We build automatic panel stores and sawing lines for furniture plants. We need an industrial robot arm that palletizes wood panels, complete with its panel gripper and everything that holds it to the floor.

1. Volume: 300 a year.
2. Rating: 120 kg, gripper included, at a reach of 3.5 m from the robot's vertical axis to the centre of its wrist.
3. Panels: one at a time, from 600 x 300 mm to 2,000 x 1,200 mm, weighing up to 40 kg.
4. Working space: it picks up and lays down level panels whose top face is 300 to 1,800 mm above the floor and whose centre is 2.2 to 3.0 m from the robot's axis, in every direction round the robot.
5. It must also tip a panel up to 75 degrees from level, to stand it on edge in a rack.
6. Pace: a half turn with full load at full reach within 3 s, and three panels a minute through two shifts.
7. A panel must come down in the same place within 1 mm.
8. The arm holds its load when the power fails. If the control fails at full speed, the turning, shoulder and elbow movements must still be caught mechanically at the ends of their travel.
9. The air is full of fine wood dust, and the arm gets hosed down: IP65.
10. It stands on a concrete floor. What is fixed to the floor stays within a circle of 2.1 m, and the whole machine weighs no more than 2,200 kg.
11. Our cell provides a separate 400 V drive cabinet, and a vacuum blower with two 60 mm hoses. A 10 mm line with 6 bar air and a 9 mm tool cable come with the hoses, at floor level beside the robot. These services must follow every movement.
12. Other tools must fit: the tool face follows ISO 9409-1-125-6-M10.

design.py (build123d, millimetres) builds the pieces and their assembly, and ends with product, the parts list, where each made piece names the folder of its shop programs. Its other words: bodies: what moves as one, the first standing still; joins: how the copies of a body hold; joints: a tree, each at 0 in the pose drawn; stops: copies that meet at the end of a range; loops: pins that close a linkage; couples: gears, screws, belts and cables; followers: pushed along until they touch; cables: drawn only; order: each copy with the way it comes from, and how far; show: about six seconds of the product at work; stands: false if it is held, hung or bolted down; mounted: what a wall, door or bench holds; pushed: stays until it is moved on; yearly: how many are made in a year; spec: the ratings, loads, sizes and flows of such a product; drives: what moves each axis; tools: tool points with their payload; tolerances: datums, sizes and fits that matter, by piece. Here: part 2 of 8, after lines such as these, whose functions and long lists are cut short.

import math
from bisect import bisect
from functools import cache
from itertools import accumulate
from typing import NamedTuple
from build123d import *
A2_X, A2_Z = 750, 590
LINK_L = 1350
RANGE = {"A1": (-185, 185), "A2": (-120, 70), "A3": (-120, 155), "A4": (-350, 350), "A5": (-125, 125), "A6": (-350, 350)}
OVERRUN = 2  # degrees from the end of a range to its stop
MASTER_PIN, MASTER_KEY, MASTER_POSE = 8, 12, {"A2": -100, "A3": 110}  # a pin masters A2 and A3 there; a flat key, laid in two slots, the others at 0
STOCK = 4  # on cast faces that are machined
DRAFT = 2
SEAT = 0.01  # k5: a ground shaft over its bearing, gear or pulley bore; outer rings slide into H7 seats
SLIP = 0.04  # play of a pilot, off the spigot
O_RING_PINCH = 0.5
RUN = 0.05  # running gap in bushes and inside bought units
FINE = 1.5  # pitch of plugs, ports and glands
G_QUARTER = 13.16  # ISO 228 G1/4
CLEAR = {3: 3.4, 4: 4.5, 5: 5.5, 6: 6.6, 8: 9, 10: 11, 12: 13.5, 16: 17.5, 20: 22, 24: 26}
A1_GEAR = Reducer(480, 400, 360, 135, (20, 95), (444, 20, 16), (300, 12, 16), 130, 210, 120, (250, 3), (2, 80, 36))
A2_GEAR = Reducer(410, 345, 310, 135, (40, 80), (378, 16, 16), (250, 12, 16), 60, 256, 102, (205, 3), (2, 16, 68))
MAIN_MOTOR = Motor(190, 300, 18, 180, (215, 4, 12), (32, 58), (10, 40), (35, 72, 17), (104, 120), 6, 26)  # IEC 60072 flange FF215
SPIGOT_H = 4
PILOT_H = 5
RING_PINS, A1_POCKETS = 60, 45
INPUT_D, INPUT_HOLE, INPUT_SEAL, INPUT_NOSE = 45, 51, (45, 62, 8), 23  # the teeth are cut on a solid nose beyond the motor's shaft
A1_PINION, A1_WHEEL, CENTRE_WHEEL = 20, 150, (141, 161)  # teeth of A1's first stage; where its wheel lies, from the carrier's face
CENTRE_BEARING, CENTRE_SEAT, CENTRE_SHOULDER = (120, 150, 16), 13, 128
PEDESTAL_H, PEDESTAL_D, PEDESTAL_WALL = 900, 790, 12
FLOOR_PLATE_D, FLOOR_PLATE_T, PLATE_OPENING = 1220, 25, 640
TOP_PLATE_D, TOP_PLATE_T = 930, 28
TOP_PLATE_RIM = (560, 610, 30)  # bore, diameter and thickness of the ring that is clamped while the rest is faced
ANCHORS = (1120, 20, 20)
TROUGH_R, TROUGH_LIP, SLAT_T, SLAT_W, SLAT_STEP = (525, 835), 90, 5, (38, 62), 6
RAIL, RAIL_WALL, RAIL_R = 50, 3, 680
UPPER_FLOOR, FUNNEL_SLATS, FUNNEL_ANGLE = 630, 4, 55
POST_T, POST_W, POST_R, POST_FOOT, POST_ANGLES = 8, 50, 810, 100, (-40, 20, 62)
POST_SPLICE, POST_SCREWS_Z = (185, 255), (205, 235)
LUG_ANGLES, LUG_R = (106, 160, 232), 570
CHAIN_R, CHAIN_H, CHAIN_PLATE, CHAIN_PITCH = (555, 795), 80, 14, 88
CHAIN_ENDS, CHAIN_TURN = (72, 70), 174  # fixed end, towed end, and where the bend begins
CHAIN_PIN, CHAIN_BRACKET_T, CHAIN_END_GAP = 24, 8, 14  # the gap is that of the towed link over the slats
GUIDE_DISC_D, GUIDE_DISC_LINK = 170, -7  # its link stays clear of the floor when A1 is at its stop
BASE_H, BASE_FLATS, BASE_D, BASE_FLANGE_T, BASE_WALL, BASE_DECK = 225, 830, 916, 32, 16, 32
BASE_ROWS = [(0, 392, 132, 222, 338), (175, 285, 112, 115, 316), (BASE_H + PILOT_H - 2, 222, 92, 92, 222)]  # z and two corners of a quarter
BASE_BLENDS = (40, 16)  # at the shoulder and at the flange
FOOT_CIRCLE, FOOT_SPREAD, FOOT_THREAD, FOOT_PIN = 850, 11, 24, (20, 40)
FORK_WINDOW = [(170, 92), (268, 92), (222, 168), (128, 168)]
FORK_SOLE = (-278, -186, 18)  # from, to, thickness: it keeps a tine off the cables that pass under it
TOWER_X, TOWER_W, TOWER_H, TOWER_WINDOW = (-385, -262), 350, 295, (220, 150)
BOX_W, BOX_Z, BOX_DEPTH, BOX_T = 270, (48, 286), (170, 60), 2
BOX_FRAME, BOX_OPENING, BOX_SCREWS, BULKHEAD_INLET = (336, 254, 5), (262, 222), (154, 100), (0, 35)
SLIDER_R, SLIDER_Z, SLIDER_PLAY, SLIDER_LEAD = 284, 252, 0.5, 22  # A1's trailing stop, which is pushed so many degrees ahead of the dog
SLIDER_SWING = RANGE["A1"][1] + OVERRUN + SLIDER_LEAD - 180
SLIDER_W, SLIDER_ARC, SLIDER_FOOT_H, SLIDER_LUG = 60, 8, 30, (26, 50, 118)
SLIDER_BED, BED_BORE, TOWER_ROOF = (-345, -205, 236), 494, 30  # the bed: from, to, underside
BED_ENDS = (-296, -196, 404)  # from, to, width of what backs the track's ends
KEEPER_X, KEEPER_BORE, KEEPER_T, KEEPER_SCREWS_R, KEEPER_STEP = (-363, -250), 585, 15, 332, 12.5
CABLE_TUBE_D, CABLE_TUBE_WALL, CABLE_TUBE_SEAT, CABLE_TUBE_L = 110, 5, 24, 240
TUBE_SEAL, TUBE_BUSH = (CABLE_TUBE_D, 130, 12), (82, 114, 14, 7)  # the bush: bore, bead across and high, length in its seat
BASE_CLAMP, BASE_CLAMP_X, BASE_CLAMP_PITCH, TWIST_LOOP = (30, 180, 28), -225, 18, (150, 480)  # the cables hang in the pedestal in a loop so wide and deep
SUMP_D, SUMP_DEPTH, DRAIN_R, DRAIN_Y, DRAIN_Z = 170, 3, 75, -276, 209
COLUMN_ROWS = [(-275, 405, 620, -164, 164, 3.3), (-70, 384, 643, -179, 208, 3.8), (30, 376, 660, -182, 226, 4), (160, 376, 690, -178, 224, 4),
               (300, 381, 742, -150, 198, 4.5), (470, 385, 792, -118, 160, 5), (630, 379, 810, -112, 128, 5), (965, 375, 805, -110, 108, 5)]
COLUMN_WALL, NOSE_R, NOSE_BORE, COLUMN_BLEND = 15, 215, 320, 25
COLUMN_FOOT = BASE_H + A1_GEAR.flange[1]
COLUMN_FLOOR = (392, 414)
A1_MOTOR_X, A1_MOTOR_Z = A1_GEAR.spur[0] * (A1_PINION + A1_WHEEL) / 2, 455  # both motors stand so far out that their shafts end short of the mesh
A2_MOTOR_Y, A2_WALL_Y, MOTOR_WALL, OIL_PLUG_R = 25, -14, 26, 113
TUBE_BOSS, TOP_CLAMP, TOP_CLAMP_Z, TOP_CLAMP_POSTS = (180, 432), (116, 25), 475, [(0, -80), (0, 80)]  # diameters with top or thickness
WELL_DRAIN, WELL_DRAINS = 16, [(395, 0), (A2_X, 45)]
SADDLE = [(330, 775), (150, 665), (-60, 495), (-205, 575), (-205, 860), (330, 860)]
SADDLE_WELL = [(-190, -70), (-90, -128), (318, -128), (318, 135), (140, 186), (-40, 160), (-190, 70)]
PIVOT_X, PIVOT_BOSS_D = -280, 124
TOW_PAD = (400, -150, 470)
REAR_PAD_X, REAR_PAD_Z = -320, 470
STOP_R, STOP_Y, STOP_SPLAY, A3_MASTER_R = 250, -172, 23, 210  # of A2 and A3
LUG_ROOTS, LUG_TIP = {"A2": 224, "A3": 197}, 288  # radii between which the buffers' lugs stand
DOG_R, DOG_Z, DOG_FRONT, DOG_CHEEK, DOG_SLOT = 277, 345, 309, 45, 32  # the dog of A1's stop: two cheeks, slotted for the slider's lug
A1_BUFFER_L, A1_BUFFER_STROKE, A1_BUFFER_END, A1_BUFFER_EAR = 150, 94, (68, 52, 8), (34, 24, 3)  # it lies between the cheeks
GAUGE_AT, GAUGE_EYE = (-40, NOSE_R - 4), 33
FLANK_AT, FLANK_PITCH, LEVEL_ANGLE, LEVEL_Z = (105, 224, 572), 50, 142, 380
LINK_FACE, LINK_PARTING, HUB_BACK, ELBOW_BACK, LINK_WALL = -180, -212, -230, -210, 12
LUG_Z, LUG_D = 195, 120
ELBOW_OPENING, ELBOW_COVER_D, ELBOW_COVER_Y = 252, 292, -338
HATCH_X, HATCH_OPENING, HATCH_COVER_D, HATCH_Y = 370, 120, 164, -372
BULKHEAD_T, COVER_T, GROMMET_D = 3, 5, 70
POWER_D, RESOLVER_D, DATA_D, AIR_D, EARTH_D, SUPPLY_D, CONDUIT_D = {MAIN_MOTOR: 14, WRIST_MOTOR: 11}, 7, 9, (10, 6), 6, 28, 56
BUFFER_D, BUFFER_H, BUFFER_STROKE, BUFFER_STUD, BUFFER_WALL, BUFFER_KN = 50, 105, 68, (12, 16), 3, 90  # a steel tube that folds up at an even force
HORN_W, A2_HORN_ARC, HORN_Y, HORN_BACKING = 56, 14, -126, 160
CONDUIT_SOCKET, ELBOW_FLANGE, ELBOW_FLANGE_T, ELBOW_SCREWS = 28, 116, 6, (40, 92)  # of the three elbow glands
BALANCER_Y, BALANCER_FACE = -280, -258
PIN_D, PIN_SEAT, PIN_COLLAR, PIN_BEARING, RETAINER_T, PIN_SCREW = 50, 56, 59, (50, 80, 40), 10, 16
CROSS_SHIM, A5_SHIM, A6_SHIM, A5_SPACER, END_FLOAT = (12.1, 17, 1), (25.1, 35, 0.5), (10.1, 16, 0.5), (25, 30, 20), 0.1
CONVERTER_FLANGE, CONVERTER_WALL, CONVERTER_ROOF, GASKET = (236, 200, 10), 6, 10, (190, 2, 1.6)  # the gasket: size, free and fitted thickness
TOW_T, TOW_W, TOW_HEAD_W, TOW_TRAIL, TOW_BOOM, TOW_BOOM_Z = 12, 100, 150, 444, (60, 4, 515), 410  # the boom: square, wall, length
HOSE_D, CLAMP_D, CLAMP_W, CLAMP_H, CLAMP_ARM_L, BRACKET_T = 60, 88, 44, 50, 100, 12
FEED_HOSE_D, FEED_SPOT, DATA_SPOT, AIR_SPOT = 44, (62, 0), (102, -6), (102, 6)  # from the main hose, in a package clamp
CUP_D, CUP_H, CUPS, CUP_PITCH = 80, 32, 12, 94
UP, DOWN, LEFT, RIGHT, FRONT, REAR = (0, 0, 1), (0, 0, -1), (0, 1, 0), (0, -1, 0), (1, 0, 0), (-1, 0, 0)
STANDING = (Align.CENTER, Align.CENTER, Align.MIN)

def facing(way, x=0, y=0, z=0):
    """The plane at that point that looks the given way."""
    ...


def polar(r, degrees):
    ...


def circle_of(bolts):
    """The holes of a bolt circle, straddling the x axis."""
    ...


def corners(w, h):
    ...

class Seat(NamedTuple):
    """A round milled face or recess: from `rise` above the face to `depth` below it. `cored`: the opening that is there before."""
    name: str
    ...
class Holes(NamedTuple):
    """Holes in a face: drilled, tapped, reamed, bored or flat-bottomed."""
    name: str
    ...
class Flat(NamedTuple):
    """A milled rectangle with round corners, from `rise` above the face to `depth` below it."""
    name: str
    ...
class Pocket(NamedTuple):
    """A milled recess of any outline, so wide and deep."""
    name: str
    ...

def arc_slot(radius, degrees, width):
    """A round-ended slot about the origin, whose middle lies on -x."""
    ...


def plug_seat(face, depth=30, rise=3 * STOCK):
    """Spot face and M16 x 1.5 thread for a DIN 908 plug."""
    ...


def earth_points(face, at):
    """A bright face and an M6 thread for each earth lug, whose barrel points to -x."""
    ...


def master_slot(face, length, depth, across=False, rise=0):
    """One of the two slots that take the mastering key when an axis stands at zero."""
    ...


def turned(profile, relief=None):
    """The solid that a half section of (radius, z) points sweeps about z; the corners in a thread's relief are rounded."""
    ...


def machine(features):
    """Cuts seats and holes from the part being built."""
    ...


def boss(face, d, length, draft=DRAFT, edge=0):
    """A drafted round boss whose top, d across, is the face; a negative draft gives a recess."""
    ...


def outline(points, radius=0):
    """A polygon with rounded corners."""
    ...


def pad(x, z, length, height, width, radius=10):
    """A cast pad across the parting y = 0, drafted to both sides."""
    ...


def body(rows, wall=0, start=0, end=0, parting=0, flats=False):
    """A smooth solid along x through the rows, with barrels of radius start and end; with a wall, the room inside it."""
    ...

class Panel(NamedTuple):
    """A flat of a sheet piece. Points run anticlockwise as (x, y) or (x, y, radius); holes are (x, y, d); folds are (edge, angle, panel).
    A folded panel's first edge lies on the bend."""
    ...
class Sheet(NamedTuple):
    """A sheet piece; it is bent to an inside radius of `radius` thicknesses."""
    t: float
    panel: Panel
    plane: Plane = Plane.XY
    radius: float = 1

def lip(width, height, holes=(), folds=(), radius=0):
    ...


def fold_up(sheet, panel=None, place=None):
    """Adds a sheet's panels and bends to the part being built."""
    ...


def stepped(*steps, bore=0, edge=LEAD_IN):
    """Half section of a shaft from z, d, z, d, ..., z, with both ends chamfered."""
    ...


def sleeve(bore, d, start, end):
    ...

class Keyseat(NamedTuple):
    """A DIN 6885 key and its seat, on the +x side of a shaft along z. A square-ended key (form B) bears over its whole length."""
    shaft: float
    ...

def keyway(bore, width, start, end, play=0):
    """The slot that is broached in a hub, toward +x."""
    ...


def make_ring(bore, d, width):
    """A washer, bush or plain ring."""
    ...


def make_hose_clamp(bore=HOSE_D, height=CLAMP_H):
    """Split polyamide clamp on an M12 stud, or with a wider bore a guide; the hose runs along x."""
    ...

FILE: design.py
def make_hose_cuff():
    """The soft end of a hose, with the worm-drive clip that squeezes it behind a tail's bead."""
    with BuildPart() as cuff:
        add(turned(stepped(0, HOSE_D + 4, 7, HOSE_D + 6, 19, HOSE_D + 4, 26, bore=HOSE_D - 6)))
        with Locations(facing(FRONT, 0, HOSE_D / 2 + 6, 13)):
            Cylinder(5, 24)
    return cuff.part


def make_package_clamp():
    """The same clamp with further eyes for the second hose, the tool cable and the air line."""
    with BuildPart() as clamp:
        add(make_hose_clamp())
        for spot, d in ((FEED_SPOT, FEED_HOSE_D + 22), (DATA_SPOT, 34)):
            with Locations(facing(FRONT, z=CLAMP_H + spot[0] + 2)):
                Cylinder(d / 2, CLAMP_W - 12)
        for (z, y), d in ((FEED_SPOT, FEED_HOSE_D), (DATA_SPOT, DATA_D), (AIR_SPOT, AIR_D[0])):
            with Locations(facing(FRONT, 0, -y, CLAMP_H + z)):
                Hole(d / 2)
    return clamp.part


def make_suction_cup():
    """Silicone bellows cup, which gives 12, on a G1/4 fitting with a check valve."""
    r, stem = CUP_D / 2, G_QUARTER / 2
    inside = [(3, 9), (3, -11), (12, -11), (r - 11, -15), (r - 22, -22), (r - 2, -CUP_H)]
    outside = [(r, 1 - CUP_H), (r - 16, -22), (r - 3, -14.5), (11, -7), (11, 0), (stem, 0), (stem, 9)]
    with BuildPart() as cup:
        add(turned(inside + outside))
    return cup.part


# ================================================================ servomotors, sold complete with brake and resolver
def motor_stations(m):
    """Where the windings, the rear bearing, the brake and the resolver begin."""
    windings = m.journal[2] + 6
    rear = windings + 1.3 * m.air_gap[1]
    return windings, rear, rear + m.journal[2] + 3, 0.87 * m.length


def motor_plugs(m):
    """Mouths of the power and the resolver plug, which look toward the flange."""
    return [(m.square / 2 + 14, side * 0.17 * m.square, 0.66 * m.length) for side in (1, -1)]


def make_motor_case(m):
    windings, rear, brake, _ = motor_stations(m)
    side, room = 0.95 * m.square, 0.82 * m.square
    with BuildPart() as case:
        with BuildSketch():
            Rectangle(m.square, m.square)
            Circle(m.bolts[0] / 2 + 1.2 * m.bolts[2], mode=Mode.INTERSECT)
            with Locations(circle_of(m.bolts)):
                Circle(CLEAR[m.bolts[2]] / 2, mode=Mode.SUBTRACT)
        extrude(amount=m.flange)
        for start, end, less in ((m.flange, 0.17 * m.length, 0), (0.17 * m.length, 0.6 * m.length, 4), (0.6 * m.length, 0.84 * m.length, 0), (0.84 * m.length, m.length - 6, 8)):
            with BuildSketch(Plane.XY.offset(start)):  # end shield, stator pack, brake housing, resolver cap
                Rectangle(side - less, side - less)
                Rectangle(m.bolts[0] - 2 * m.bolts[2] - less, m.bolts[0] - 2 * m.bolts[2] - less, rotation=45, mode=Mode.INTERSECT)
            extrude(amount=end - start)
        add(boss(facing(UP, z=m.length - 6 + m.cap), 0.3 * m.square, m.cap + 3, 0, edge=3))
        add(turned(stepped(-SPIGOT_H, m.spigot - 2 * SLIP, 2)))
        for x, y, z in motor_plugs(m):  # angled keyed plugs
            with Locations((x, y, z)):
                Cylinder(13, 0.24 * m.length, align=STANDING)
            with Locations((x - 12, y, 0.8 * m.length)):
                Box(24, 22, 22)
        add(turned(stepped(-SPIGOT_H - 1, m.journal[0] + 1, 3, m.journal[1], windings - 3, room, rear, m.journal[1], brake - 3, room, m.length - 11)), mode=Mode.SUBTRACT)
    return case.part


def motor_cap_screws(m, places):
    return [place * Pos(*polar(0.27 * m.square, angle), m.length - 6) for place in places for angle in (0, 180)]


def make_motor_cap_screw():
    """The head of a screw that holds the resolver's cap."""
    with BuildPart() as head:
        Cylinder(7, 5, align=STANDING)
        fillet(head.edges().group_by(Axis.Z)[-1], 2.5)
        with BuildSketch(Plane.XY.offset(5)):
            RegularPolygon(2.5, 6, major_radius=False)
        extrude(amount=-3, mode=Mode.SUBTRACT)
    return head.part


def make_motor_stator(m):
    start, length, room = motor_stations(m)[0], m.air_gap[1], 0.82 * m.square
    with BuildPart() as stator:
        add(turned(stepped(start, room - 12, start + 0.14 * length, room, start + 1.14 * length, room - 12, start + 1.28 * length, bore=m.air_gap[0] + 1, edge=4)))
    return stator.part


def make_motor_rotor(m):
    (windings, rear, _, _), (bore, d, _), length = motor_stations(m), m.journal, m.air_gap[1]
    shoulder = bore + 0.25 * (d - bore)
    with BuildPart() as rotor:
        add(turned(stepped(-m.shaft[1], m.shaft[0], -SPIGOT_H - 1, bore, windings - 3, shoulder, windings + 0.14 * length, m.air_gap[0] - 1, windings + 1.14 * length, shoulder, rear, bore, m.length - 14)))
        add(Keyseat(m.shaft[0], *m.key, -m.shaft[1] / 2 - 2).key())
    return rotor.part


def make_motor_bearing(m):
    """Inner ring, ball cage, and outer ring with its shields."""
    bore, d, width = m.journal
    inner, outer = (bore + share * (d - bore) for share in (0.32, 0.68))
    with BuildPart() as cage:
        add(sleeve(inner + RUN, outer - RUN, 1 + RUN, width - 1 - RUN))
    with BuildPart() as ring:
        add(sleeve(inner + 1, d, 0, width))
        add(sleeve(0, outer, 1, width - 1), mode=Mode.SUBTRACT)
    return make_ring(bore, inner, width), cage.part, ring.part


def make_motor_brake(m):
    _, _, start, end = motor_stations(m)
    with BuildPart() as brake:
        add(turned(stepped(start - 3, 0.72 * m.square, end - 14, 0.6 * m.square, end - 4, bore=m.journal[0] + 1)))
    return brake.part


def make_motor_resolver(m):
    with BuildPart() as resolver:
        add(turned(stepped(motor_stations(m)[3], 0.42 * m.square, m.length - 11, bore=m.journal[0] + 1)))
    return resolver.part


# ================================================================ cycloidal reducers, sold complete
def reducer_levels(g):
    """Front bearing from, discs from, discs to, rear bearing to, and the bearings' bore."""
    return 0.19 * g.thick + 4, 0.36 * g.thick, 0.72 * g.thick, 0.86 * g.thick, 0.93 * g.carrier


def crank_circle(g):
    return g.spur[0] * sum(g.spur[1:]) / 2 if g.spur else (g.bore + 0.9 * g.carrier) / 4


def crank_d(g):
    return 0.26 * (0.9 * g.carrier - g.bore)


def make_reducer_case(g, pockets=0, shield=False):
    _, start, end, rear, _ = reducer_levels(g)
    with BuildPart() as case:
        add(turned(stepped(PILOT_H + 3, g.spigot - g.play(), g.flange[0], g.od, g.flange[1], g.spigot - g.play(), g.thick, bore=g.carrier + 6)))
        add(sleeve(g.carrier, g.carrier + 7, start, end))  # pin ring
        (bore, cord), z = g.spigot_ring(), (g.flange[1] + g.thick) / 2
        add(sleeve(bore, g.od, z - 0.7 * cord, z + 0.7 * cord), mode=Mode.SUBTRACT)
        if shield:
            add(sleeve(g.bore + 7, g.carrier + 7, rear + 2, g.thick))
        with Locations(circle_of(g.case_bolts)):
            Hole(CLEAR[g.case_bolts[2]] / 2)
        if pockets:
            with BuildSketch(Plane.XY.offset(g.flange[0])), PolarLocations(g.case_bolts[0] / 2 + 15, g.case_bolts[1], 180 / g.case_bolts[1]):
                SlotOverall(64, 34)
            extrude(amount=pockets, mode=Mode.SUBTRACT)
    return case.part


def make_reducer_carrier(g, centre_bearing=False):
    front, start, end, rear, seat = reducer_levels(g)
    with BuildPart() as carrier:
        add(turned(stepped(0, g.carrier - g.play(), front, seat, start - 0.5, bore=g.bore)))
        add(sleeve(g.bore, seat, end + 0.5, rear))
        if centre_bearing:
            add(sleeve(0, CENTRE_BEARING[1], rear - CENTRE_SEAT, rear), mode=Mode.SUBTRACT)
        bore, cord = g.face_ring
        add(sleeve(bore - 0.8 * cord, bore + 2 * cord, 0, cord - O_RING_PINCH), mode=Mode.SUBTRACT)
        with Locations((0, 0, start - 1)), PolarLocations(crank_circle(g), 3, 60):  # pillars through the discs
            Cylinder(crank_d(g) / 2, end - start + 2, align=STANDING)
        with Locations((0, 0, start - 4)), PolarLocations(crank_circle(g), 3):
            Cylinder(0.35 * crank_d(g), g.thick, align=STANDING, mode=Mode.SUBTRACT)
        with Locations(circle_of(g.out_bolts)):
            Cylinder(g.out_bolts[2] / 2, 1.8 * g.out_bolts[2], align=STANDING, mode=Mode.SUBTRACT)
    return carrier.part


def make_reducer_bearing(g):
    """Inner and outer ring of one of the two angular-contact main bearings."""
    front, start, _, _, seat = reducer_levels(g)
    track = (seat + g.carrier) / 2 + 2
    with BuildPart() as outer:
        add(sleeve(track + 2 * RUN, g.carrier + 6, 0, start - front - 0.5))
    return make_ring(seat, track, start - front), outer.part


def make_reducer_disc(g):
    """A cycloid disc, drawn in the middle of its orbit."""
    _, start, end, _, _ = reducer_levels(g)
    lobes, tip = RING_PINS - 1, g.carrier / 2 - 0.3
    mean, step = tip * (1 - 0.7 / lobes), 90 / lobes
    with BuildPart() as disc:
        with BuildSketch():
            with BuildLine():
                for k in range(2 * lobes):
                    ThreePointArc(polar(mean, (2 * k - 1) * step), polar(2 * mean - tip if k % 2 else tip, 2 * k * step), polar(mean, (2 * k + 1) * step))
            make_face()
            Circle(g.bore / 2 + 1, mode=Mode.SUBTRACT)
            with PolarLocations(crank_circle(g), 6):
                Circle(crank_d(g) / 2, mode=Mode.SUBTRACT)
        extrude(amount=(end - start) / 2 - 1)
    return disc.part


def make_reducer_crank(g):
    """A crankshaft with its spur wheel; the reducers' gears are drawn as pitch cylinders."""
    _, start, end, rear, _ = reducer_levels(g)
    wheel = g.spur[0] * g.spur[2] - 0.6
    with BuildPart() as crank:
        add(turned(stepped(start - 4, 0.7 * crank_d(g), start, crank_d(g), end, 0.7 * crank_d(g), rear + 1, wheel, g.thick - 1, edge=0.5)))
    return crank.part


def make_input_gear(length, module, teeth):
    """A main reducer's input gear, keyed on the motor's shaft; z = 0 is the motor's flange."""
    d, shaft = MAIN_MOTOR.shaft
    with BuildPart() as gear:
        add(turned(stepped(-length, module * teeth, INPUT_NOSE - length, INPUT_D, -SPIGOT_H - 1)))
        add(sleeve(0, d, -shaft, 0), mode=Mode.SUBTRACT)
        add(keyway(d, MAIN_MOTOR.key[0], -shaft, 0), mode=Mode.SUBTRACT)
    return gear.part


CENTRE_BEARINGS_Z = (reducer_levels(A1_GEAR)[3] - CENTRE_SEAT, COLUMN_FLOOR[0] - BASE_H)


def make_centre_gear():
    """The hollow gear that takes A1's off-centre input to the cranks; it runs between a bearing in the carrier and one in the column."""
    (module, sun, _), (journal, _, width), (low, high) = A1_GEAR.spur, CENTRE_BEARING, CENTRE_BEARINGS_Z
    with BuildPart() as gear:
        add(turned(stepped(low, journal + SEAT, low + width, CENTRE_SHOULDER, low + width + 1, module * sun, CENTRE_WHEEL[0], module * A1_WHEEL - 0.6, CENTRE_WHEEL[1],
                           CENTRE_SHOULDER, high, journal + SEAT, high + width, bore=CABLE_TUBE_D + 2)))
    return gear.part


# ================================================================ pedestal
FOOT_HOLES = [polar(FOOT_CIRCLE / 2, corner + side * FOOT_SPREAD) for corner in (45, 135, 225, 315) for side in (-1, 1)]
FOOT_PINS = [polar(FOOT_CIRCLE / 2, angle) for angle in (45, 225)]
TUBE_H = PEDESTAL_H - FLOOR_PLATE_T - TOP_PLATE_T
LUG_HOLES = [polar(LUG_R, angle) for angle in LUG_ANGLES]
CHAIN_HOLES = [polar(LUG_R + 15, CHAIN_ENDS[0] + side * 1.5) for side in (-1, 1)]
FLOOR_PLATE_CUTS = [Holes("lug threads", facing(UP, z=FLOOR_PLATE_T), "tap", 10, FLOOR_PLATE_T + 4, LUG_HOLES + CHAIN_HOLES)]
TOP_PLATE_CLAMPS = [Holes("clamping holes", facing(UP, z=TOP_PLATE_RIM[2]), "drill", CLEAR[6], TOP_PLATE_RIM[2] + 1, circle_of((sum(TOP_PLATE_RIM[:2]) / 2, 4)))]
TOP_PLATE_CUTS = [Holes("foot bolt threads", facing(UP, z=TOP_PLATE_T), "tap", FOOT_THREAD, TOP_PLATE_T + 7, FOOT_HOLES),
                  Holes("locating pin holes", facing(UP, z=TOP_PLATE_T), "ream", FOOT_PIN[0], FOOT_PIN[1] / 2, FOOT_PINS, tip=118, spare=0)]


def floor_plate_face():
    with BuildSketch() as sketch:
        Circle(FLOOR_PLATE_D / 2)
        Circle(PLATE_OPENING / 2, mode=Mode.SUBTRACT)
        with Locations(circle_of(ANCHORS)):
            Circle(ANCHORS[2] / 2 + 2.5, mode=Mode.SUBTRACT)
    return sketch.sketch.face()


def make_floor_plate():
    with BuildPart() as plate:
        extrude(floor_plate_face(), FLOOR_PLATE_T)
        machine(FLOOR_PLATE_CUTS)
    return plate.part


def make_pedestal_tube():
    with BuildPart() as tube:
        Cylinder(PEDESTAL_D / 2, TUBE_H, align=STANDING)
        Hole(PEDESTAL_D / 2 - PEDESTAL_WALL)
    return tube.part


def make_top_plate():
    with BuildPart() as plate:
        Cylinder(TOP_PLATE_D / 2, TOP_PLATE_T, align=STANDING)
        Cylinder(TOP_PLATE_RIM[1] / 2, TOP_PLATE_RIM[2], align=STANDING)
        Hole(TOP_PLATE_RIM[0] / 2)
        machine(TOP_PLATE_CLAMPS + TOP_PLATE_CUTS)
    return plate.part


# ================================================================ chain guide
def slat_sheet(angle):
    (inner, outer), (narrow, wide) = TROUGH_R, SLAT_W
    floor = [(inner, -narrow / 2), (outer, -wide / 2), (outer, wide / 2), (inner, narrow / 2)]
    return Sheet(SLAT_T, Panel(floor, folds=[(1, angle, lip(wide, TROUGH_LIP, radius=4)), (3, angle, lip(narrow, TROUGH_LIP, radius=4))]), radius=1.5)


def make_slat(angle):
    with BuildPart() as slat:
        fold_up(slat_sheet(angle))
    return slat.part


def make_rail(trough):
    with BuildPart() as rail:
        with BuildSketch(Plane.XZ), Locations((RAIL_R, RAIL / 2)):
            RectangleRounded(RAIL, RAIL, 2 * RAIL_WALL)
            RectangleRounded(RAIL - 2 * RAIL_WALL, RAIL - 2 * RAIL_WALL, RAIL_WALL, mode=Mode.SUBTRACT)
        revolve(axis=Axis.Z, revolution_arc=trough[1] - trough[0])
    return rail.part


POST_H = UPPER_FLOOR - SLAT_T - RAIL
POST_IN, POST_OUT, POST_SOLE = POST_R - POST_W / 2, POST_R + POST_W / 2, 2.5 * POST_T
POST_ANCHOR = (POST_IN + (POST_W + POST_FOOT) / 2, 1.5 * POST_T + 45)
POST_HOLES = [(POST_R, z) for z in POST_SCREWS_Z]
POST = Sheet(POST_T, Panel([(POST_IN, POST_SOLE), (POST_OUT + POST_FOOT, POST_SOLE), (POST_OUT + POST_FOOT, 45), (POST_OUT, 150, 150), (POST_OUT, POST_SPLICE[1], 6), (POST_IN, POST_SPLICE[1], 6)],
                           [(*p, CLEAR[8]) for p in POST_HOLES], [(0, -90, lip(POST_W + POST_FOOT, 80, [((POST_W + POST_FOOT) / 2, 45, CLEAR[20])], radius=10))]), Plane.XZ, 1.5)
POST_HEAD = Sheet(POST_T, Panel([(POST_IN, POST_SPLICE[0], 6), (POST_OUT, POST_SPLICE[0], 6), (POST_OUT, POST_H, 6), (RAIL_R - RAIL, POST_H, 6), (RAIL_R - RAIL, POST_H - 30, 6), (POST_IN, POST_H - 80, 20)],
                                POST.panel.holes), Plane.XZ.offset(POST_T))
LUG_END = math.sqrt((RAIL_R - RAIL / 2) ** 2 - 20 ** 2)
LUG = Sheet(POST_T, Panel([(LUG_R - 20, -20, 8), (LUG_END, -20), (LUG_END, 20), (LUG_R - 20, 20, 8)], [(LUG_R, 0, CLEAR[10])]))


def make_trough_post():
    with BuildPart() as post:
        fold_up(POST)
    return post.part


def make_post_head():
    with BuildPart() as head:
        fold_up(POST_HEAD)
    return head.part


def make_rail_lug():
    with BuildPart() as lug:
        fold_up(LUG)
    return lug.part


CHAIN_LOW, CHAIN_HIGH, CHAIN_MID = RAIL + SLAT_T + CHAIN_H / 2, UPPER_FLOOR + CHAIN_H / 2, sum(CHAIN_R) / 2
CHAIN_BEND = (CHAIN_HIGH - CHAIN_LOW) / 2
CHAIN_RUNS = [math.radians(CHAIN_TURN - end) * CHAIN_MID for end in CHAIN_ENDS]
CHAIN_L = sum(CHAIN_RUNS) + math.pi * CHAIN_BEND


def chain_place(s):
    """The chain's middle, s along it from its fixed end: x outward, y along it."""
    turn = min(max((s - CHAIN_RUNS[0]) / CHAIN_BEND, 0), math.pi)
    along = min(s - CHAIN_RUNS[0], 0) + CHAIN_BEND * math.sin(turn) - max(s - CHAIN_L + CHAIN_RUNS[1], 0)
    return Rot(0, 0, CHAIN_TURN + math.degrees(along / CHAIN_MID)) * Pos(CHAIN_MID, 0, CHAIN_LOW + CHAIN_BEND * (1 - math.cos(turn))) * Rot(math.degrees(turn), 0, 0)


CHAIN_LINKS = round(CHAIN_L / CHAIN_PITCH)
CHAIN_EYE = chain_place(CHAIN_L * (1 - 0.5 / CHAIN_LINKS)) * Pos(0, 0.4 * CHAIN_PITCH) * Rot(0, 180, 0)  # the last link's pivot


def make_rotary_chain():
    links, width = CHAIN_LINKS, CHAIN_R[1] - CHAIN_R[0]
    places = [chain_place(CHAIN_L * (k + 0.5) / links) for k in range(links)]
    solids = []
    for k, place in enumerate(places):
        with BuildPart() as link:
            for x in (-width / 2, width / 2):
                with BuildSketch(Plane.YZ.offset(x)):
                    SlotOverall(CHAIN_PITCH + 0.7 * CHAIN_H, CHAIN_H - 4 * (k % 2))
                extrude(amount=CHAIN_PLATE / 2 - 2 * (k % 2), both=True)
            with Locations((0, 0, CHAIN_H / 2 - 6), (0, 0, 6 - CHAIN_H / 2)):
                Box(width, 26, 6)
        solids.append(place * link.part)
    with BuildPart() as chain:
        add(solids, clean=False)
        with Locations(Rot(0, 0, CHAIN_ENDS[0]) * Pos(CHAIN_R[0] - 4, 0, FLOOR_PLATE_T)):  # bracket of the fixed end
            for size in ((52, 60, POST_T), (POST_T, 60, CHAIN_LOW - FLOOR_PLATE_T)):
                Box(*size, align=(Align.MIN, Align.CENTER, Align.MIN))
        machine([Holes("screw holes", facing(UP, z=FLOOR_PLATE_T + POST_T), "flat", CLEAR[10], POST_T, CHAIN_HOLES)])
        with Locations(places[GUIDE_DISC_LINK] * Pos(-width / 2, 0, -CHAIN_H) * Rot(0, 90, 0)):  # guide disc on the inner side
            Cylinder(GUIDE_DISC_D / 2, CHAIN_PLATE + 4)
        with Locations(CHAIN_EYE * Rot(0, 90, 0)):
            Cylinder(CHAIN_PIN / 2 + RUN, width + 2 * CHAIN_PLATE, mode=Mode.SUBTRACT)
    return chain.part


def make_chain_end(frame):
    """The towed end link, drawn in that frame: its pins stand in the last link's eyes, and its lug takes the tow arm."""
    t, half = CHAIN_BRACKET_T, (CHAIN_R[1] - CHAIN_R[0] + CHAIN_PLATE) / 2 + 0.5
    with BuildPart() as link:
        for side in (-1, 1):
            with BuildSketch(Plane.YZ.offset(side * half)), Locations((45, CHAIN_END_GAP / 2 + 1)):
                RectangleRounded(140, CHAIN_H + 2 - CHAIN_END_GAP, 12)
            extrude(amount=side * t)
            with Locations(facing(FRONT, side * (half - CHAIN_PLATE / 2))):
                Cylinder(CHAIN_PIN / 2, CHAIN_PLATE + 2)
        with Locations((0, 78, (CHAIN_H - t) / 2)):
            Box(2 * half + t, 66, t)
    with BuildPart() as end:
        add(frame.inverse() * CHAIN_EYE * link.part)
        with Locations((TOW_TIP[0], TOW_Y + TOW_T + t / 2, TOW_TIP[1] - 3)):
            Box(36, t, 10, align=STANDING)
        with Locations((TOW_TIP[0], TOW_Y + TOW_T + t / 2, TOW_TIP[1])):
            Box(TOW_W + 4, t, 48, align=STANDING)
        machine([Holes("screw holes", TOW_TIP_FACE, "flat", CLEAR[12], TOW_T + t, TOW_TIP_HOLES)])
    return end.part


# ================================================================ base
FOOT_SEAT, FOOT_EARTH = facing(UP, z=BASE_FLANGE_T - 2), polar(FOOT_CIRCLE / 2, 135)
BASE_TOP = facing(UP, z=BASE_H + PILOT_H)
BASE_CEILING = facing(DOWN, z=BASE_H - BASE_DECK + 2)
TOWER_FACE = facing(REAR, TOWER_X[0], 0, sum(BOX_Z) / 2)
BOX_HOLES = [(side * BOX_SCREWS[0], k * BOX_SCREWS[1]) for side in (-1, 1) for k in (-1, 0, 1)]
DRAIN_FACE, EARTH_HOLE = facing(RIGHT, 0, DRAIN_Y, DRAIN_Z), (60, -97)
TRACK_ARC, TRACK_W = SLIDER_ARC + 2 * SLIDER_SWING, SLIDER_W + 2 * SLIDER_PLAY
KEEPER_FACE = facing(UP, z=SLIDER_Z + SLIDER_FOOT_H + SLIDER_PLAY)
BED_TOP = KEEPER_FACE.origin.Z + STOCK
KEEPER_HOLES = [polar(KEEPER_SCREWS_R, 180 + k * KEEPER_STEP) for k in range(-2, 3)]
BASE_CLAMP_FACE, BASE_CLAMP_HOLES = facing(DOWN, BASE_CLAMP_X, 0, FORK_WINDOW[0][1] + 5 - FORK_SOLE[2]), [(0, side * (BASE_CLAMP[1] / 2 - 9)) for side in (-1, 1)]
TUBE_CORE = CABLE_TUBE_D - 2 * CABLE_TUBE_WALL - 2 * STOCK

BASE_CUTS = [
    Seat("mounting face", facing(DOWN), BASE_D + 20, rise=1.5 * STOCK, cored=600),
    Seat("seats of the carrier screws", BASE_CEILING, 27, rise=2.5, at=circle_of(A1_GEAR.out_bolts)),
    Seat("tube bush face", BASE_CEILING, TUBE_BUSH[1] + 6, rise=2.5, cored=TUBE_CORE),
    Seat("tube bush seat", BASE_CEILING, CABLE_TUBE_D - 2 * CABLE_TUBE_WALL, BASE_DECK - CABLE_TUBE_SEAT, cored=TUBE_CORE, fit=True),
    Flat("cable clamp face", BASE_CLAMP_FACE, (BASE_CLAMP[0] + 14, BASE_CLAMP[1] + 10), 12, rise=STOCK),
    Holes("cable clamp threads", BASE_CLAMP_FACE, "tap", 6, FORK_SOLE[2], BASE_CLAMP_HOLES),
    Holes("foot bolt holes", facing(DOWN), "drill", FOOT_THREAD + 1, BASE_FLANGE_T + 2, FOOT_HOLES),
    Holes("locating pin holes", facing(DOWN), "ream", FOOT_PIN[0], BASE_FLANGE_T + 2, [(x, -y) for x, y in FOOT_PINS]),
    Flat("gate face", facing(DOWN, BASE_FLATS / 2 + 17), (40, 130), 12, BASE_FLANGE_T + 1, 2 * STOCK),
    Seat("top face", BASE_TOP, A1_GEAR.carrier + 50, rise=STOCK, cored=TUBE_CORE),
    Seat("carrier pilot", BASE_TOP, A1_GEAR.carrier, PILOT_H, cored=TUBE_CORE, fit=True),
    Seat("oil sump", BASE_TOP.offset(-PILOT_H), SUMP_D, SUMP_DEPTH, cored=TUBE_CORE),
    Seat("cable tube seat", BASE_TOP.offset(-PILOT_H - SUMP_DEPTH), CABLE_TUBE_D, CABLE_TUBE_SEAT - SUMP_DEPTH, cored=TUBE_CORE, fit=True),
    Holes("carrier screw holes", BASE_TOP.offset(-PILOT_H), "drill", CLEAR[16], BASE_DECK, circle_of(A1_GEAR.out_bolts)),
    Seat("seats of the foot bolts", FOOT_SEAT, 48, rise=3, at=FOOT_HOLES),
    *earth_points(FOOT_SEAT, [FOOT_EARTH]),
    Flat("drain plug face", facing(UP, 0, DRAIN_Y - 13, BASE_H + 2), (80, 26), 12, 32),
    Holes("drain plug thread", DRAIN_FACE, "tap", 16, 14, fine=True),
    Holes("drain way", DRAIN_FACE, "drill", 16 - FINE, -DRAIN_Y - DRAIN_R, tip=118),
    Holes("sump outlet", BASE_TOP.offset(-PILOT_H - SUMP_DEPTH), "drill", 12, BASE_H - SUMP_DEPTH - DRAIN_Z, [(0, -DRAIN_R)], tip=118),
    Flat("keeper face", KEEPER_FACE, (BED_ENDS[1] - KEEPER_X[0] + 4, BED_ENDS[2] + 30), 12, rise=TOWER_H - KEEPER_FACE.origin.Z, at=[((BED_ENDS[1] + KEEPER_X[0]) / 2, 0)]),
    Pocket("slider track", KEEPER_FACE, arc_slot(SLIDER_R, TRACK_ARC, TRACK_W), TRACK_W, SLIDER_FOOT_H + SLIDER_PLAY),
    Holes("track drain", facing(UP, -SLIDER_R, 0, SLIDER_Z), "drill", 8, SLIDER_Z - SLIDER_BED[2] + 1, [(-12, 0)]),
    Holes("keeper threads", KEEPER_FACE, "tap", 12, 24, KEEPER_HOLES),
    master_slot(facing(UP, -BED_BORE / 2, 0, KEEPER_FACE.origin.Z), 30, 10),
    Flat("connector box face", TOWER_FACE, (TOWER_W + 60, 276), 12, rise=3 * STOCK, at=[(0, -9)]),
    Holes("connector box and earth threads", TOWER_FACE, "tap", 6, 14, [*BOX_HOLES, EARTH_HOLE]),
]


def base_facets(wall=0):
    """The flared eight-sided body, or with a wall the room in it."""
    rings = []
    for z, *sizes in BASE_ROWS:
        (a, b), (c, d) = (sizes[0] - 1.2 * wall, sizes[1] - wall / 2), (sizes[2] - wall / 2, sizes[3] - wall)
        rings.append(Pos(0, 0, z - wall) * outline([(a, b), (c, d), (-c, d), (-a, b), (-a, -b), (-c, -d), (c, -d), (a, -b)], 60 - wall))
    with BuildPart() as facets:
        loft(rings, ruled=True)
        fillet(facets.edges().filter_by(Plane.XY).group_by(Axis.Z)[1], BASE_BLENDS[0] - wall)
    return facets.part


def slider_bed():
    """The block between tower and reducer, in which the trailing stop runs."""
    with BuildPart() as bed:
        half = [(SLIDER_BED[0], TOWER_W / 2 - 2), (BED_ENDS[0], TOWER_W / 2 - 2), (BED_ENDS[0] + 40, BED_ENDS[2] / 2), (BED_ENDS[1], BED_ENDS[2] / 2)]
        extrude(facing(UP, z=BED_TOP) * outline(half + [(x, -y) for x, y in half[::-1]], 12), BASE_FLANGE_T - BED_TOP, taper=-1.5)
        add(boss(facing(UP, z=BED_TOP), BED_BORE, BED_TOP - BASE_TOP.origin.Z, -1.5), mode=Mode.SUBTRACT)
    return bed.part


@cache
def base_skin():
    with BuildPart() as skin:
        with BuildSketch(Plane.XY.offset(-STOCK)):
            Circle(BASE_D / 2)
            Rectangle(BASE_FLATS, BASE_FLATS, mode=Mode.INTERSECT)
        extrude(amount=BASE_FLANGE_T + STOCK, taper=DRAFT)
        add(base_facets())
        fillet(skin.edges(Select.NEW), BASE_BLENDS[1])
        add(boss(BASE_TOP.offset(STOCK), A1_GEAR.carrier + 36, 20))
        with BuildSketch(), Locations((sum(TOWER_X) / 2 - STOCK, 0)):  # tower for the connector box
            RectangleRounded(TOWER_X[1] - TOWER_X[0] + 4 * STOCK, TOWER_W + 4 * STOCK, 16)
        extrude(amount=TOWER_H, taper=1.5)
        add(slider_bed())
        extrude(facing(UP, 0, DRAIN_Y + 45 - STOCK, BASE_H + 1) * outline(corners(48, 90), 6), -45, taper=-DRAFT)  # rib round the drain way
        extrude(facing(UP, z=TOWER_H) * arc_slot(SLIDER_R, TRACK_ARC, TRACK_W - 2 * STOCK), TOWER_H - SLIDER_Z - STOCK, DOWN, taper=DRAFT, mode=Mode.SUBTRACT)
    return skin.part


@cache
def base_room():
    with BuildPart() as room:
        add(base_facets(BASE_WALL))
        split(bisect_by=Plane.XY.offset(BASE_H - BASE_DECK), keep=Keep.BOTTOM)
        add(boss(BASE_TOP.offset(2 * STOCK), TUBE_CORE, 60))
        extrude(facing(UP, sum(TOWER_X) / 2 + 1, 0, BASE_FLANGE_T) * outline(corners(TOWER_X[1] - TOWER_X[0] - 40, TOWER_W - 26), 12), TOWER_H - BASE_FLANGE_T - TOWER_ROOF)
        extrude(TOWER_FACE.offset(4 * STOCK) * outline(corners(*TOWER_WINDOW), 25), -60)
        extrude(facing(REAR, sum(TOWER_X) / 2, 0, 110) * outline(corners(TOWER_WINDOW[0] - 30, 140), 25), -110)
        with Locations((sum(SLIDER_BED[:2]) / 2, 0, SLIDER_BED[2])):
            Box(SLIDER_BED[1] - SLIDER_BED[0], TOWER_W, TOWER_H - SLIDER_BED[2], align=STANDING, mode=Mode.SUBTRACT)
        with Locations((sum(FORK_SOLE[:2]) / 2, 0, FORK_WINDOW[0][1] + 2 - FORK_SOLE[2] / 2)):
            Box(FORK_SOLE[1] - FORK_SOLE[0], BASE_FLATS, FORK_SOLE[2], mode=Mode.SUBTRACT)
        for side in (-1, 1):  # fork-lift windows
            extrude(Plane.XZ * outline([(side * x, z) for x, z in FORK_WINDOW], 14), BASE_FLATS / 2, both=True)
    return room.part


def make_base():
    with BuildPart() as base:
        add(base_skin())
        add(base_room(), mode=Mode.SUBTRACT)
        machine(BASE_CUTS)
    return base.part


SLIDER_BLOCK = (SLIDER_W + STOCK, 104)
LUG_H, LUG_ROOT = SLIDER_LUG[2] - SLIDER_FOOT_H + 16, 10.5
LUG_BACK, LUG_FRONT = (facing(side, side[0] * SLIDER_LUG[0] / 2 - DOG_R, 0, SLIDER_FOOT_H + LUG_H / 2) for side in (REAR, FRONT))
SLIDER_CUTS = [cut for face in (LUG_BACK, LUG_FRONT) for cut in (
    Flat("lug face", face, (SLIDER_BLOCK[1] + 26, LUG_H), LUG_ROOT, rise=SLIDER_BLOCK[0] / 2 - abs(face.origin.X + SLIDER_R)),
    Flat("lug flanks", face, (44, LUG_H), LUG_ROOT, SLIDER_LUG[0] / 2 + 0.5, at=[(side * (SLIDER_LUG[1] / 2 + 22), 0) for side in (-1, 1)]))]
STOP_KEEPER = Sheet(KEEPER_T, Panel([(sum(KEEPER_X) / 2 + x, y, 8) for x, y in corners(KEEPER_X[1] - KEEPER_X[0], TOWER_W - 12)], [(0, 0, KEEPER_BORE), *((*p, CLEAR[12]) for p in KEEPER_HOLES)]))


def slider_outline():
    return arc_slot(SLIDER_R, SLIDER_ARC, SLIDER_W)


def make_stop_slider():
    """The buffer in the column's dog pushes it along its track from either side, so that A1 turns more than once before the slider meets the track's end."""
    with BuildPart() as slider:
        extrude(slider_outline(), SLIDER_LUG[2], UP)
        machine(SLIDER_CUTS)
    return slider.part


# ================================================================ column
COLUMN_UNDERSIDE = facing(DOWN, z=COLUMN_FOOT)
A1_MOTOR_FACE = facing(UP, A1_MOTOR_X, 0, A1_MOTOR_Z)
A2_MOTOR_FACE = facing(LEFT, A2_X, A2_MOTOR_Y, A2_Z)
A2_CASE_FACE = facing(RIGHT, A2_X, LINK_FACE + A2_GEAR.flange[1], A2_Z)
A2_ROOM_DEPTH = A2_GEAR.thick - A2_GEAR.flange[1] + 5
PIVOT_FACE = facing(RIGHT, PIVOT_X, BALANCER_FACE, A2_Z)
TOW_FACE = facing(RIGHT, *TOW_PAD)
TOW_HOLES = [(-28, 0), (28, 0)]
REAR_FACE = facing(REAR, REAR_PAD_X, 0, REAR_PAD_Z)
REAR_HOLES = corners(100, 44)
GAUGE_FACE = facing(UP, A2_X + GAUGE_AT[0], -50, A2_Z + GAUGE_AT[1])
A2_LUG = Plane((A2_X, STOP_Y, A2_Z), x_dir=REAR, z_dir=RIGHT)
OIL_FACES = [facing(UP, -60, 95, COLUMN_FLOOR[1] - 2), facing(LEFT, A2_X, A2_MOTOR_Y, A2_Z + OIL_PLUG_R)]
LEVEL_FACE = Plane(Rot(0, 0, LEVEL_ANGLE) * facing(FRONT, A1_GEAR.od / 2, 0, LEVEL_Z).location)
REAR_CABLE_HOLE, HARNESS_X = 44, 490
HARNESS_FACE = facing(DOWN, HARNESS_X, 0, 389)
CENTRE_FACE, TOP_CLAMP_FACE = facing(DOWN, z=COLUMN_FLOOR[0]), facing(UP, z=TOP_CLAMP_Z)
TUBE_SEAL_Z = COLUMN_FLOOR[0] + CENTRE_BEARING[2] + 2
DOG_SOLE, DOG_GAP, DOG_BACK = facing(DOWN, z=COLUMN_FOOT - STOCK), A1_BUFFER_L + 1, DOG_FRONT - A1_BUFFER_END[0]
DOG_DEPTH = SLIDER_Z + SLIDER_LUG[2] + 3 - DOG_SOLE.origin.Z
DOG_FACE, A1_BUFFER_SCREWS_Y = facing(FRONT, DOG_FRONT, 0, DOG_Z), A1_BUFFER_L / 2 + 18
DOG_HOLES = [(side * A1_BUFFER_SCREWS_Y, 0) for side in (-1, 1)]
# The flanks of A2's and A3's lugs are splayed, so that a horn runs along its buffer and meets it face on at half its stroke
STOP_FLANKS = [Rot(0, 0, side * STOP_SPLAY) * Pos(STOP_R, side * (BUFFER_STROKE / 2 - BUFFER_H)) * Rot(0, 0, 90 - side * 90) for side in (1, -1)]
STOP_LEAD = STOP_SPLAY + math.degrees(math.atan2(BUFFER_STROKE, 2 * STOP_R - BUFFER_D))  # from the lug's middle to the horn that touches a buffer


def motor_seat(name, face, motor, d, cored, depth=24):
    """Face, spigot recess and threads for a motor's flange."""
    return [Seat(f"{name} motor face", face, d, rise=STOCK, cored=cored),
            Seat(f"{name} motor pilot", face, motor.spigot, SPIGOT_H + 1, cored=cored, fit=True),
            Holes(f"{name} motor threads", face, "tap", motor.bolts[2], depth, circle_of(motor.bolts))]


def seal_seat(name, face):
    return Seat(f"{name} seal seat", face, INPUT_SEAL[1], INPUT_SEAL[2] + 2, cored=INPUT_HOLE, fit=True)


def cable_outlet(face, collar):
    return [Seat("cable outlet face", face, collar + 4, rise=10), Seat("cable outlet", face, GROMMET_D, 20)]


def stop_lug(top, axis):
    """A solid wedge that carries a buffer on each flank; the joint's axis is top's z."""
    splay = math.radians(STOP_SPLAY)
    half = [(r, r * math.tan(splay) - (BUFFER_H - BUFFER_STROKE / 2 - STOCK / 2) / math.cos(splay)) for r in (LUG_ROOTS[axis], LUG_TIP)]
    with BuildPart() as lug:
        extrude(top * outline(half + [(r, -w) for r, w in half[::-1]], 6), -72, taper=-DRAFT)
    return lug.part


def buffer_faces(top):
    return [Plane(top.location * flank * facing(LEFT, z=-BUFFER_D / 2).location) for flank in STOP_FLANKS]


def buffer_seats(top):
    return [*(Pocket("buffer face", Plane(top.location * flank * Pos(4, 13)), outline(corners(BUFFER_D + 34, 26), 11), 26, BUFFER_D + 1) for flank in STOP_FLANKS),
            *(Holes("buffer thread", face, "tap", BUFFER_STUD[0], BUFFER_STUD[1] + 2) for face in buffer_faces(top))]


def pin_seat(face, cored=0):
    """A balancer pin's seat, and the thread in its floor for the screw that ties the pin to the casting."""
    return [Seat("balancer pin seat", face, PIN_D, PIN_SEAT + 2, cored=cored, fit=True), Holes("pin screw thread", face.offset(-PIN_SEAT - 2), "tap", PIN_SCREW, 28)]


COLUMN_CUTS = [
    Seat("foot face", COLUMN_UNDERSIDE, A1_GEAR.od + 10, rise=1.5 * STOCK, cored=A1_GEAR.spigot - 3 * STOCK),
    Seat("A1 reducer pilot", COLUMN_UNDERSIDE, A1_GEAR.spigot, A1_GEAR.thick - A1_GEAR.flange[1] + 2, cored=A1_GEAR.spigot - 3 * STOCK, fit=True),
    Holes("A1 case threads", COLUMN_UNDERSIDE, "tap", 16, 34, circle_of(A1_GEAR.case_bolts)),
    Seat("centre bearing seat", CENTRE_FACE, CENTRE_BEARING[1], CENTRE_BEARING[2] + 3 * END_FLOAT, cored=CABLE_TUBE_D + 8, fit=True),
    Seat("inner ring relief", CENTRE_FACE.offset(-CENTRE_BEARING[2]), CENTRE_BEARING[1] - 9, 2, cored=CABLE_TUBE_D + 8),
    Seat("cable tube seal seat", facing(DOWN, z=TUBE_SEAL_Z), *TUBE_SEAL[1:], cored=CABLE_TUBE_D + 8, fit=True),
    Flat("A1 buffer faces", DOG_SOLE, (A1_BUFFER_END[0] + 30, 26), 11, DOG_DEPTH, at=[((DOG_BACK + DOG_FRONT) / 2 + 4, side * (DOG_GAP / 2 - 13)) for side in (-1, 1)]),
    Flat("A1 buffer ear faces", DOG_SOLE, (26, DOG_CHEEK + 34), 11, DOG_Z + A1_BUFFER_EAR[1] / 2 + 3 - DOG_SOLE.origin.Z, at=[(DOG_FRONT + 13, side * (DOG_GAP + DOG_CHEEK) / 2) for side in (-1, 1)]),
    *(Pocket("way of the slider's lug", DOG_SOLE.rotated((0, 0, 180 + side * SLIDER_LEAD)), arc_slot(DOG_R, 16, DOG_SLOT), DOG_SLOT, DOG_DEPTH) for side in (-1, 1)),
    Holes("A1 buffer threads", DOG_FACE, "tap", 6, 15, DOG_HOLES),
    Holes("well drains", facing(DOWN, z=A2_Z - NOSE_R), "drill", WELL_DRAIN, 36, [(x, -y) for x, y in WELL_DRAINS], rise=2),
    *cable_outlet(HARNESS_FACE, ELBOW_FLANGE),
    Holes("conduit elbow threads", HARNESS_FACE, "tap", 5, 22, corners(*ELBOW_SCREWS[::-1])),
    master_slot(facing(DOWN, -A1_GEAR.od / 2, 0, COLUMN_FOOT), 30, 12),
    Seat("A2 reducer face", A2_CASE_FACE, A2_GEAR.od + 16, rise=STOCK, cored=A2_GEAR.spigot - 3 * STOCK),
    Seat("A2 reducer pilot", A2_CASE_FACE, A2_GEAR.spigot, A2_ROOM_DEPTH - 3, cored=A2_GEAR.spigot - 4 * STOCK, fit=True),
    Holes("A2 case threads", A2_CASE_FACE, "tap", 16, 34, circle_of(A2_GEAR.case_bolts)),
    Seat("balancer boss", PIVOT_FACE, PIVOT_BOSS_D + 10, rise=STOCK),
    *pin_seat(PIVOT_FACE),
    *buffer_seats(A2_LUG),
    Seat("tow arm pad", TOW_FACE, 124, rise=STOCK),
    Holes("tow arm threads", TOW_FACE, "tap", 12, 26, TOW_HOLES),
    *motor_seat("A2", A2_MOTOR_FACE, MAIN_MOTOR, 268, INPUT_HOLE), seal_seat("A2", A2_MOTOR_FACE.offset(-SPIGOT_H - 1)),
    Flat("A1 motor face", A1_MOTOR_FACE, (200, 200), 20, rise=STOCK), *motor_seat("A1", A1_MOTOR_FACE, MAIN_MOTOR, 0, INPUT_HOLE)[1:], seal_seat("A1", A1_MOTOR_FACE.offset(-SPIGOT_H - 1)),
    *[cut for face in (OIL_FACES[0], GAUGE_FACE) for cut in plug_seat(face)],
    Holes("plug thread", OIL_FACES[1], "tap", 16, 15, fine=True),
    Holes("oil way", OIL_FACES[1], "drill", 16 - FINE, A2_MOTOR_Y - A2_WALL_Y + MOTOR_WALL + 2),
    Seat("cable clamp posts", TOP_CLAMP_FACE, 34, rise=STOCK, at=TOP_CLAMP_POSTS),
    Holes("cable clamp threads", TOP_CLAMP_FACE, "tap", 6, 18, TOP_CLAMP_POSTS),
    Holes("level plug thread", LEVEL_FACE, "tap", 16, 16, rise=6, fine=True),
    Holes("level way", LEVEL_FACE, "drill", 16 - FINE, (A1_GEAR.od - A1_GEAR.spigot) / 2 + 2 * STOCK),
    Holes("threads for attachments", facing(LEFT, *FLANK_AT), "tap", 8, 12, [(side * FLANK_PITCH / 2, 0) for side in (-1, 1)], rise=STOCK),
    Flat("converter box pad", facing(DOWN, REAR_PAD_X - 13, 0, REAR_PAD_Z - 40), (26, 170), 12, 80),
    Holes("converter box threads", REAR_FACE, "tap", 6, 14, REAR_HOLES),
]


@cache
def column_skin():
    r = A1_GEAR.od / 2
    with BuildPart() as skin:
        add(body(COLUMN_ROWS, start=100, end=NOSE_R))
        with BuildSketch(Plane.XZ.rotated((0, 0, 45))):  # the foot, whose shoulder runs up into the beam
            with BuildLine():
                Polyline((150, 560), (0, 560), (0, COLUMN_FOOT - STOCK), (r, COLUMN_FOOT - STOCK), (r, 385))
                TangentArc((r, 385), (150, 560), tangent=(0, 1))
            make_face()
        revolve(axis=Axis.Z)
        fillet(skin.edges(Select.NEW), COLUMN_BLEND)
        add(boss(A2_CASE_FACE.offset(STOCK), A2_GEAR.od, 80))
        add(boss(PIVOT_FACE.offset(STOCK), PIVOT_BOSS_D, STOCK - BALANCER_FACE))
        add(boss(TOW_FACE.offset(STOCK), 100, 70, 6))
        add(stop_lug(A2_LUG, "A2"))
        add(pad(DOG_FRONT + 2 * STOCK - 57, DOG_SOLE.origin.Z + 47, 114, 94, DOG_GAP + 2 * DOG_CHEEK))  # the dog of A1's stop
        add(pad(REAR_PAD_X + 57, REAR_PAD_Z, 126, 76, 136))
    return skin.part


@cache
def column_room():
    with BuildPart() as room:
        add(body(COLUMN_ROWS, COLUMN_WALL, start=100, end=NOSE_R, flats=True))
        extrude(Plane.XY.offset(TOP_CLAMP_Z - 5) * outline(SADDLE_WELL, 50), 380)
        extrude(facing(RIGHT, y=SADDLE_WELL[0][1] + 20) * outline(SADDLE, 40), -280)
        add(boss(A2_MOTOR_FACE.offset(150), NOSE_BORE + 4, 160, -DRAFT))
        add(boss(facing(UP, 50, 0, COLUMN_FLOOR[1]), 640, 100), mode=Mode.SUBTRACT)  # floor over the A1 reducer
        add(boss(A1_MOTOR_FACE.offset(STOCK), 244, 55), mode=Mode.SUBTRACT)
        add(boss(facing(UP, z=TUBE_BOSS[1]), TUBE_BOSS[0], 25), mode=Mode.SUBTRACT)  # keeps the tube's seal above water that runs over the floor
        add([boss(facing(UP, *post, TOP_CLAMP_Z + STOCK), 26, 70) for post in TOP_CLAMP_POSTS], mode=Mode.SUBTRACT)
        add(boss(facing(LEFT, A2_X, A2_WALL_Y, A2_Z), 2 * (NOSE_R + COLUMN_WALL), 110), mode=Mode.SUBTRACT)  # wall between motor and reducer
        add(boss(A2_MOTOR_FACE.offset(STOCK), 258, 50), mode=Mode.SUBTRACT)
        add([boss(face.offset(-MOTOR_WALL), d, depth, edge=10) for face, d, depth in ((A1_MOTOR_FACE, 130, 38), (A2_MOTOR_FACE, 170, 44))])
        add(boss(facing(LEFT, TOW_PAD[0], TOW_PAD[1] + 40, TOW_PAD[2]), 96, 39), mode=Mode.SUBTRACT)
        add(boss(facing(LEFT, PIVOT_X, 200, A2_Z), PIVOT_BOSS_D, 400, 0), mode=Mode.SUBTRACT)
        add(boss(PIVOT_FACE.offset(-PIN_SEAT - 24), 88, 282, 0, edge=10))
        add([boss(face.offset(10), INPUT_HOLE, 52, 0) for face in (A1_MOTOR_FACE, A2_MOTOR_FACE)])
        add(boss(REAR_FACE.offset(20), REAR_CABLE_HOLE + 4, 126, 0))
        extrude(facing(FRONT, DOG_BACK - 3, 0, DOG_Z - 10) * outline(corners(DOG_GAP - 2 * STOCK, 88), 6), A1_BUFFER_END[0] + 14)  # between the dog's cheeks
        add(boss(PIVOT_FACE.offset(20), PIN_D - 2 * STOCK, PIN_SEAT + 18, 0))
        add(boss(COLUMN_UNDERSIDE.offset(20), A1_GEAR.spigot - 2 * STOCK, COLUMN_FLOOR[0] - COLUMN_FOOT + 20, 0))
        add(boss(facing(UP, z=A1_MOTOR_Z + 15), CABLE_TUBE_D + 8, 90, 0))
        add(boss(A2_CASE_FACE.offset(20), A2_GEAR.spigot - 2 * STOCK, A2_ROOM_DEPTH + 20, -DRAFT))
        add(boss(A2_CASE_FACE.offset(20), A2_GEAR.od + 20, 20 - STOCK, -DRAFT))
    return room.part


def make_column():
    with BuildPart() as column:
        add(column_skin())
        add(column_room(), mode=Mode.SUBTRACT)
        machine(COLUMN_CUTS)
    return column.part


# ================================================================ link arm
SHOULDER_FACE, ELBOW_FACE = (facing(LEFT, x, LINK_FACE + PILOT_H) for x in (0, LINK_L))
HUB_SEAT, ELBOW_SEAT = facing(RIGHT, 0, HUB_BACK + 10), facing(RIGHT, LINK_L, ELBOW_BACK)
LUG_FACE = facing(RIGHT, 0, BALANCER_FACE, LUG_Z)
ELBOW_COVER_FACE, HATCH_FACE = facing(RIGHT, LINK_L, ELBOW_COVER_Y), facing(RIGHT, HATCH_X, HATCH_Y)
ELBOW_COVER_BOLTS, HATCH_BOLTS = (ELBOW_COVER_D - 20, 12, 6), (HATCH_COVER_D - 20, 8, 6)
COVER_TOP = GASKET[2] + COVER_T
LINK_EARTHS = [polar(76, side * 60) for side in (1, -1)]
# The horns that the buffers meet: their axis, middle and arc. A2 has one for each end; A3's fills what its range leaves of the circle
HORNS = [*((0, 180 - end + side * (OVERRUN + STOP_LEAD + A2_HORN_ARC / 2), A2_HORN_ARC) for end, side in zip(RANGE["A2"], (1, -1))),
         (LINK_L, 180 + sum(RANGE["A3"]) / 2, 360 + RANGE["A3"][0] - RANGE["A3"][1] - 2 * (OVERRUN + STOP_LEAD))]
HORN_SPOTS = [(x + polar(STOP_R, angle)[0], -polar(STOP_R, angle)[1]) for x, angle, _ in HORNS]  # x, z
A2_MASTER = tuple(Vector(GAUGE_AT[0], -GAUGE_AT[1] - GAUGE_EYE).rotate(Axis.Z, -MASTER_POSE["A2"]))[:2]
A3_MASTER = polar(A3_MASTER_R, MASTER_POSE["A3"])
HOSE_PAD_FACE, HOSE_PADS = facing(RIGHT, y=HATCH_Y), [(260, 90), (1000, 55)]
LINK_OIL_FACE = facing(RIGHT, -70, HUB_BACK + 10)
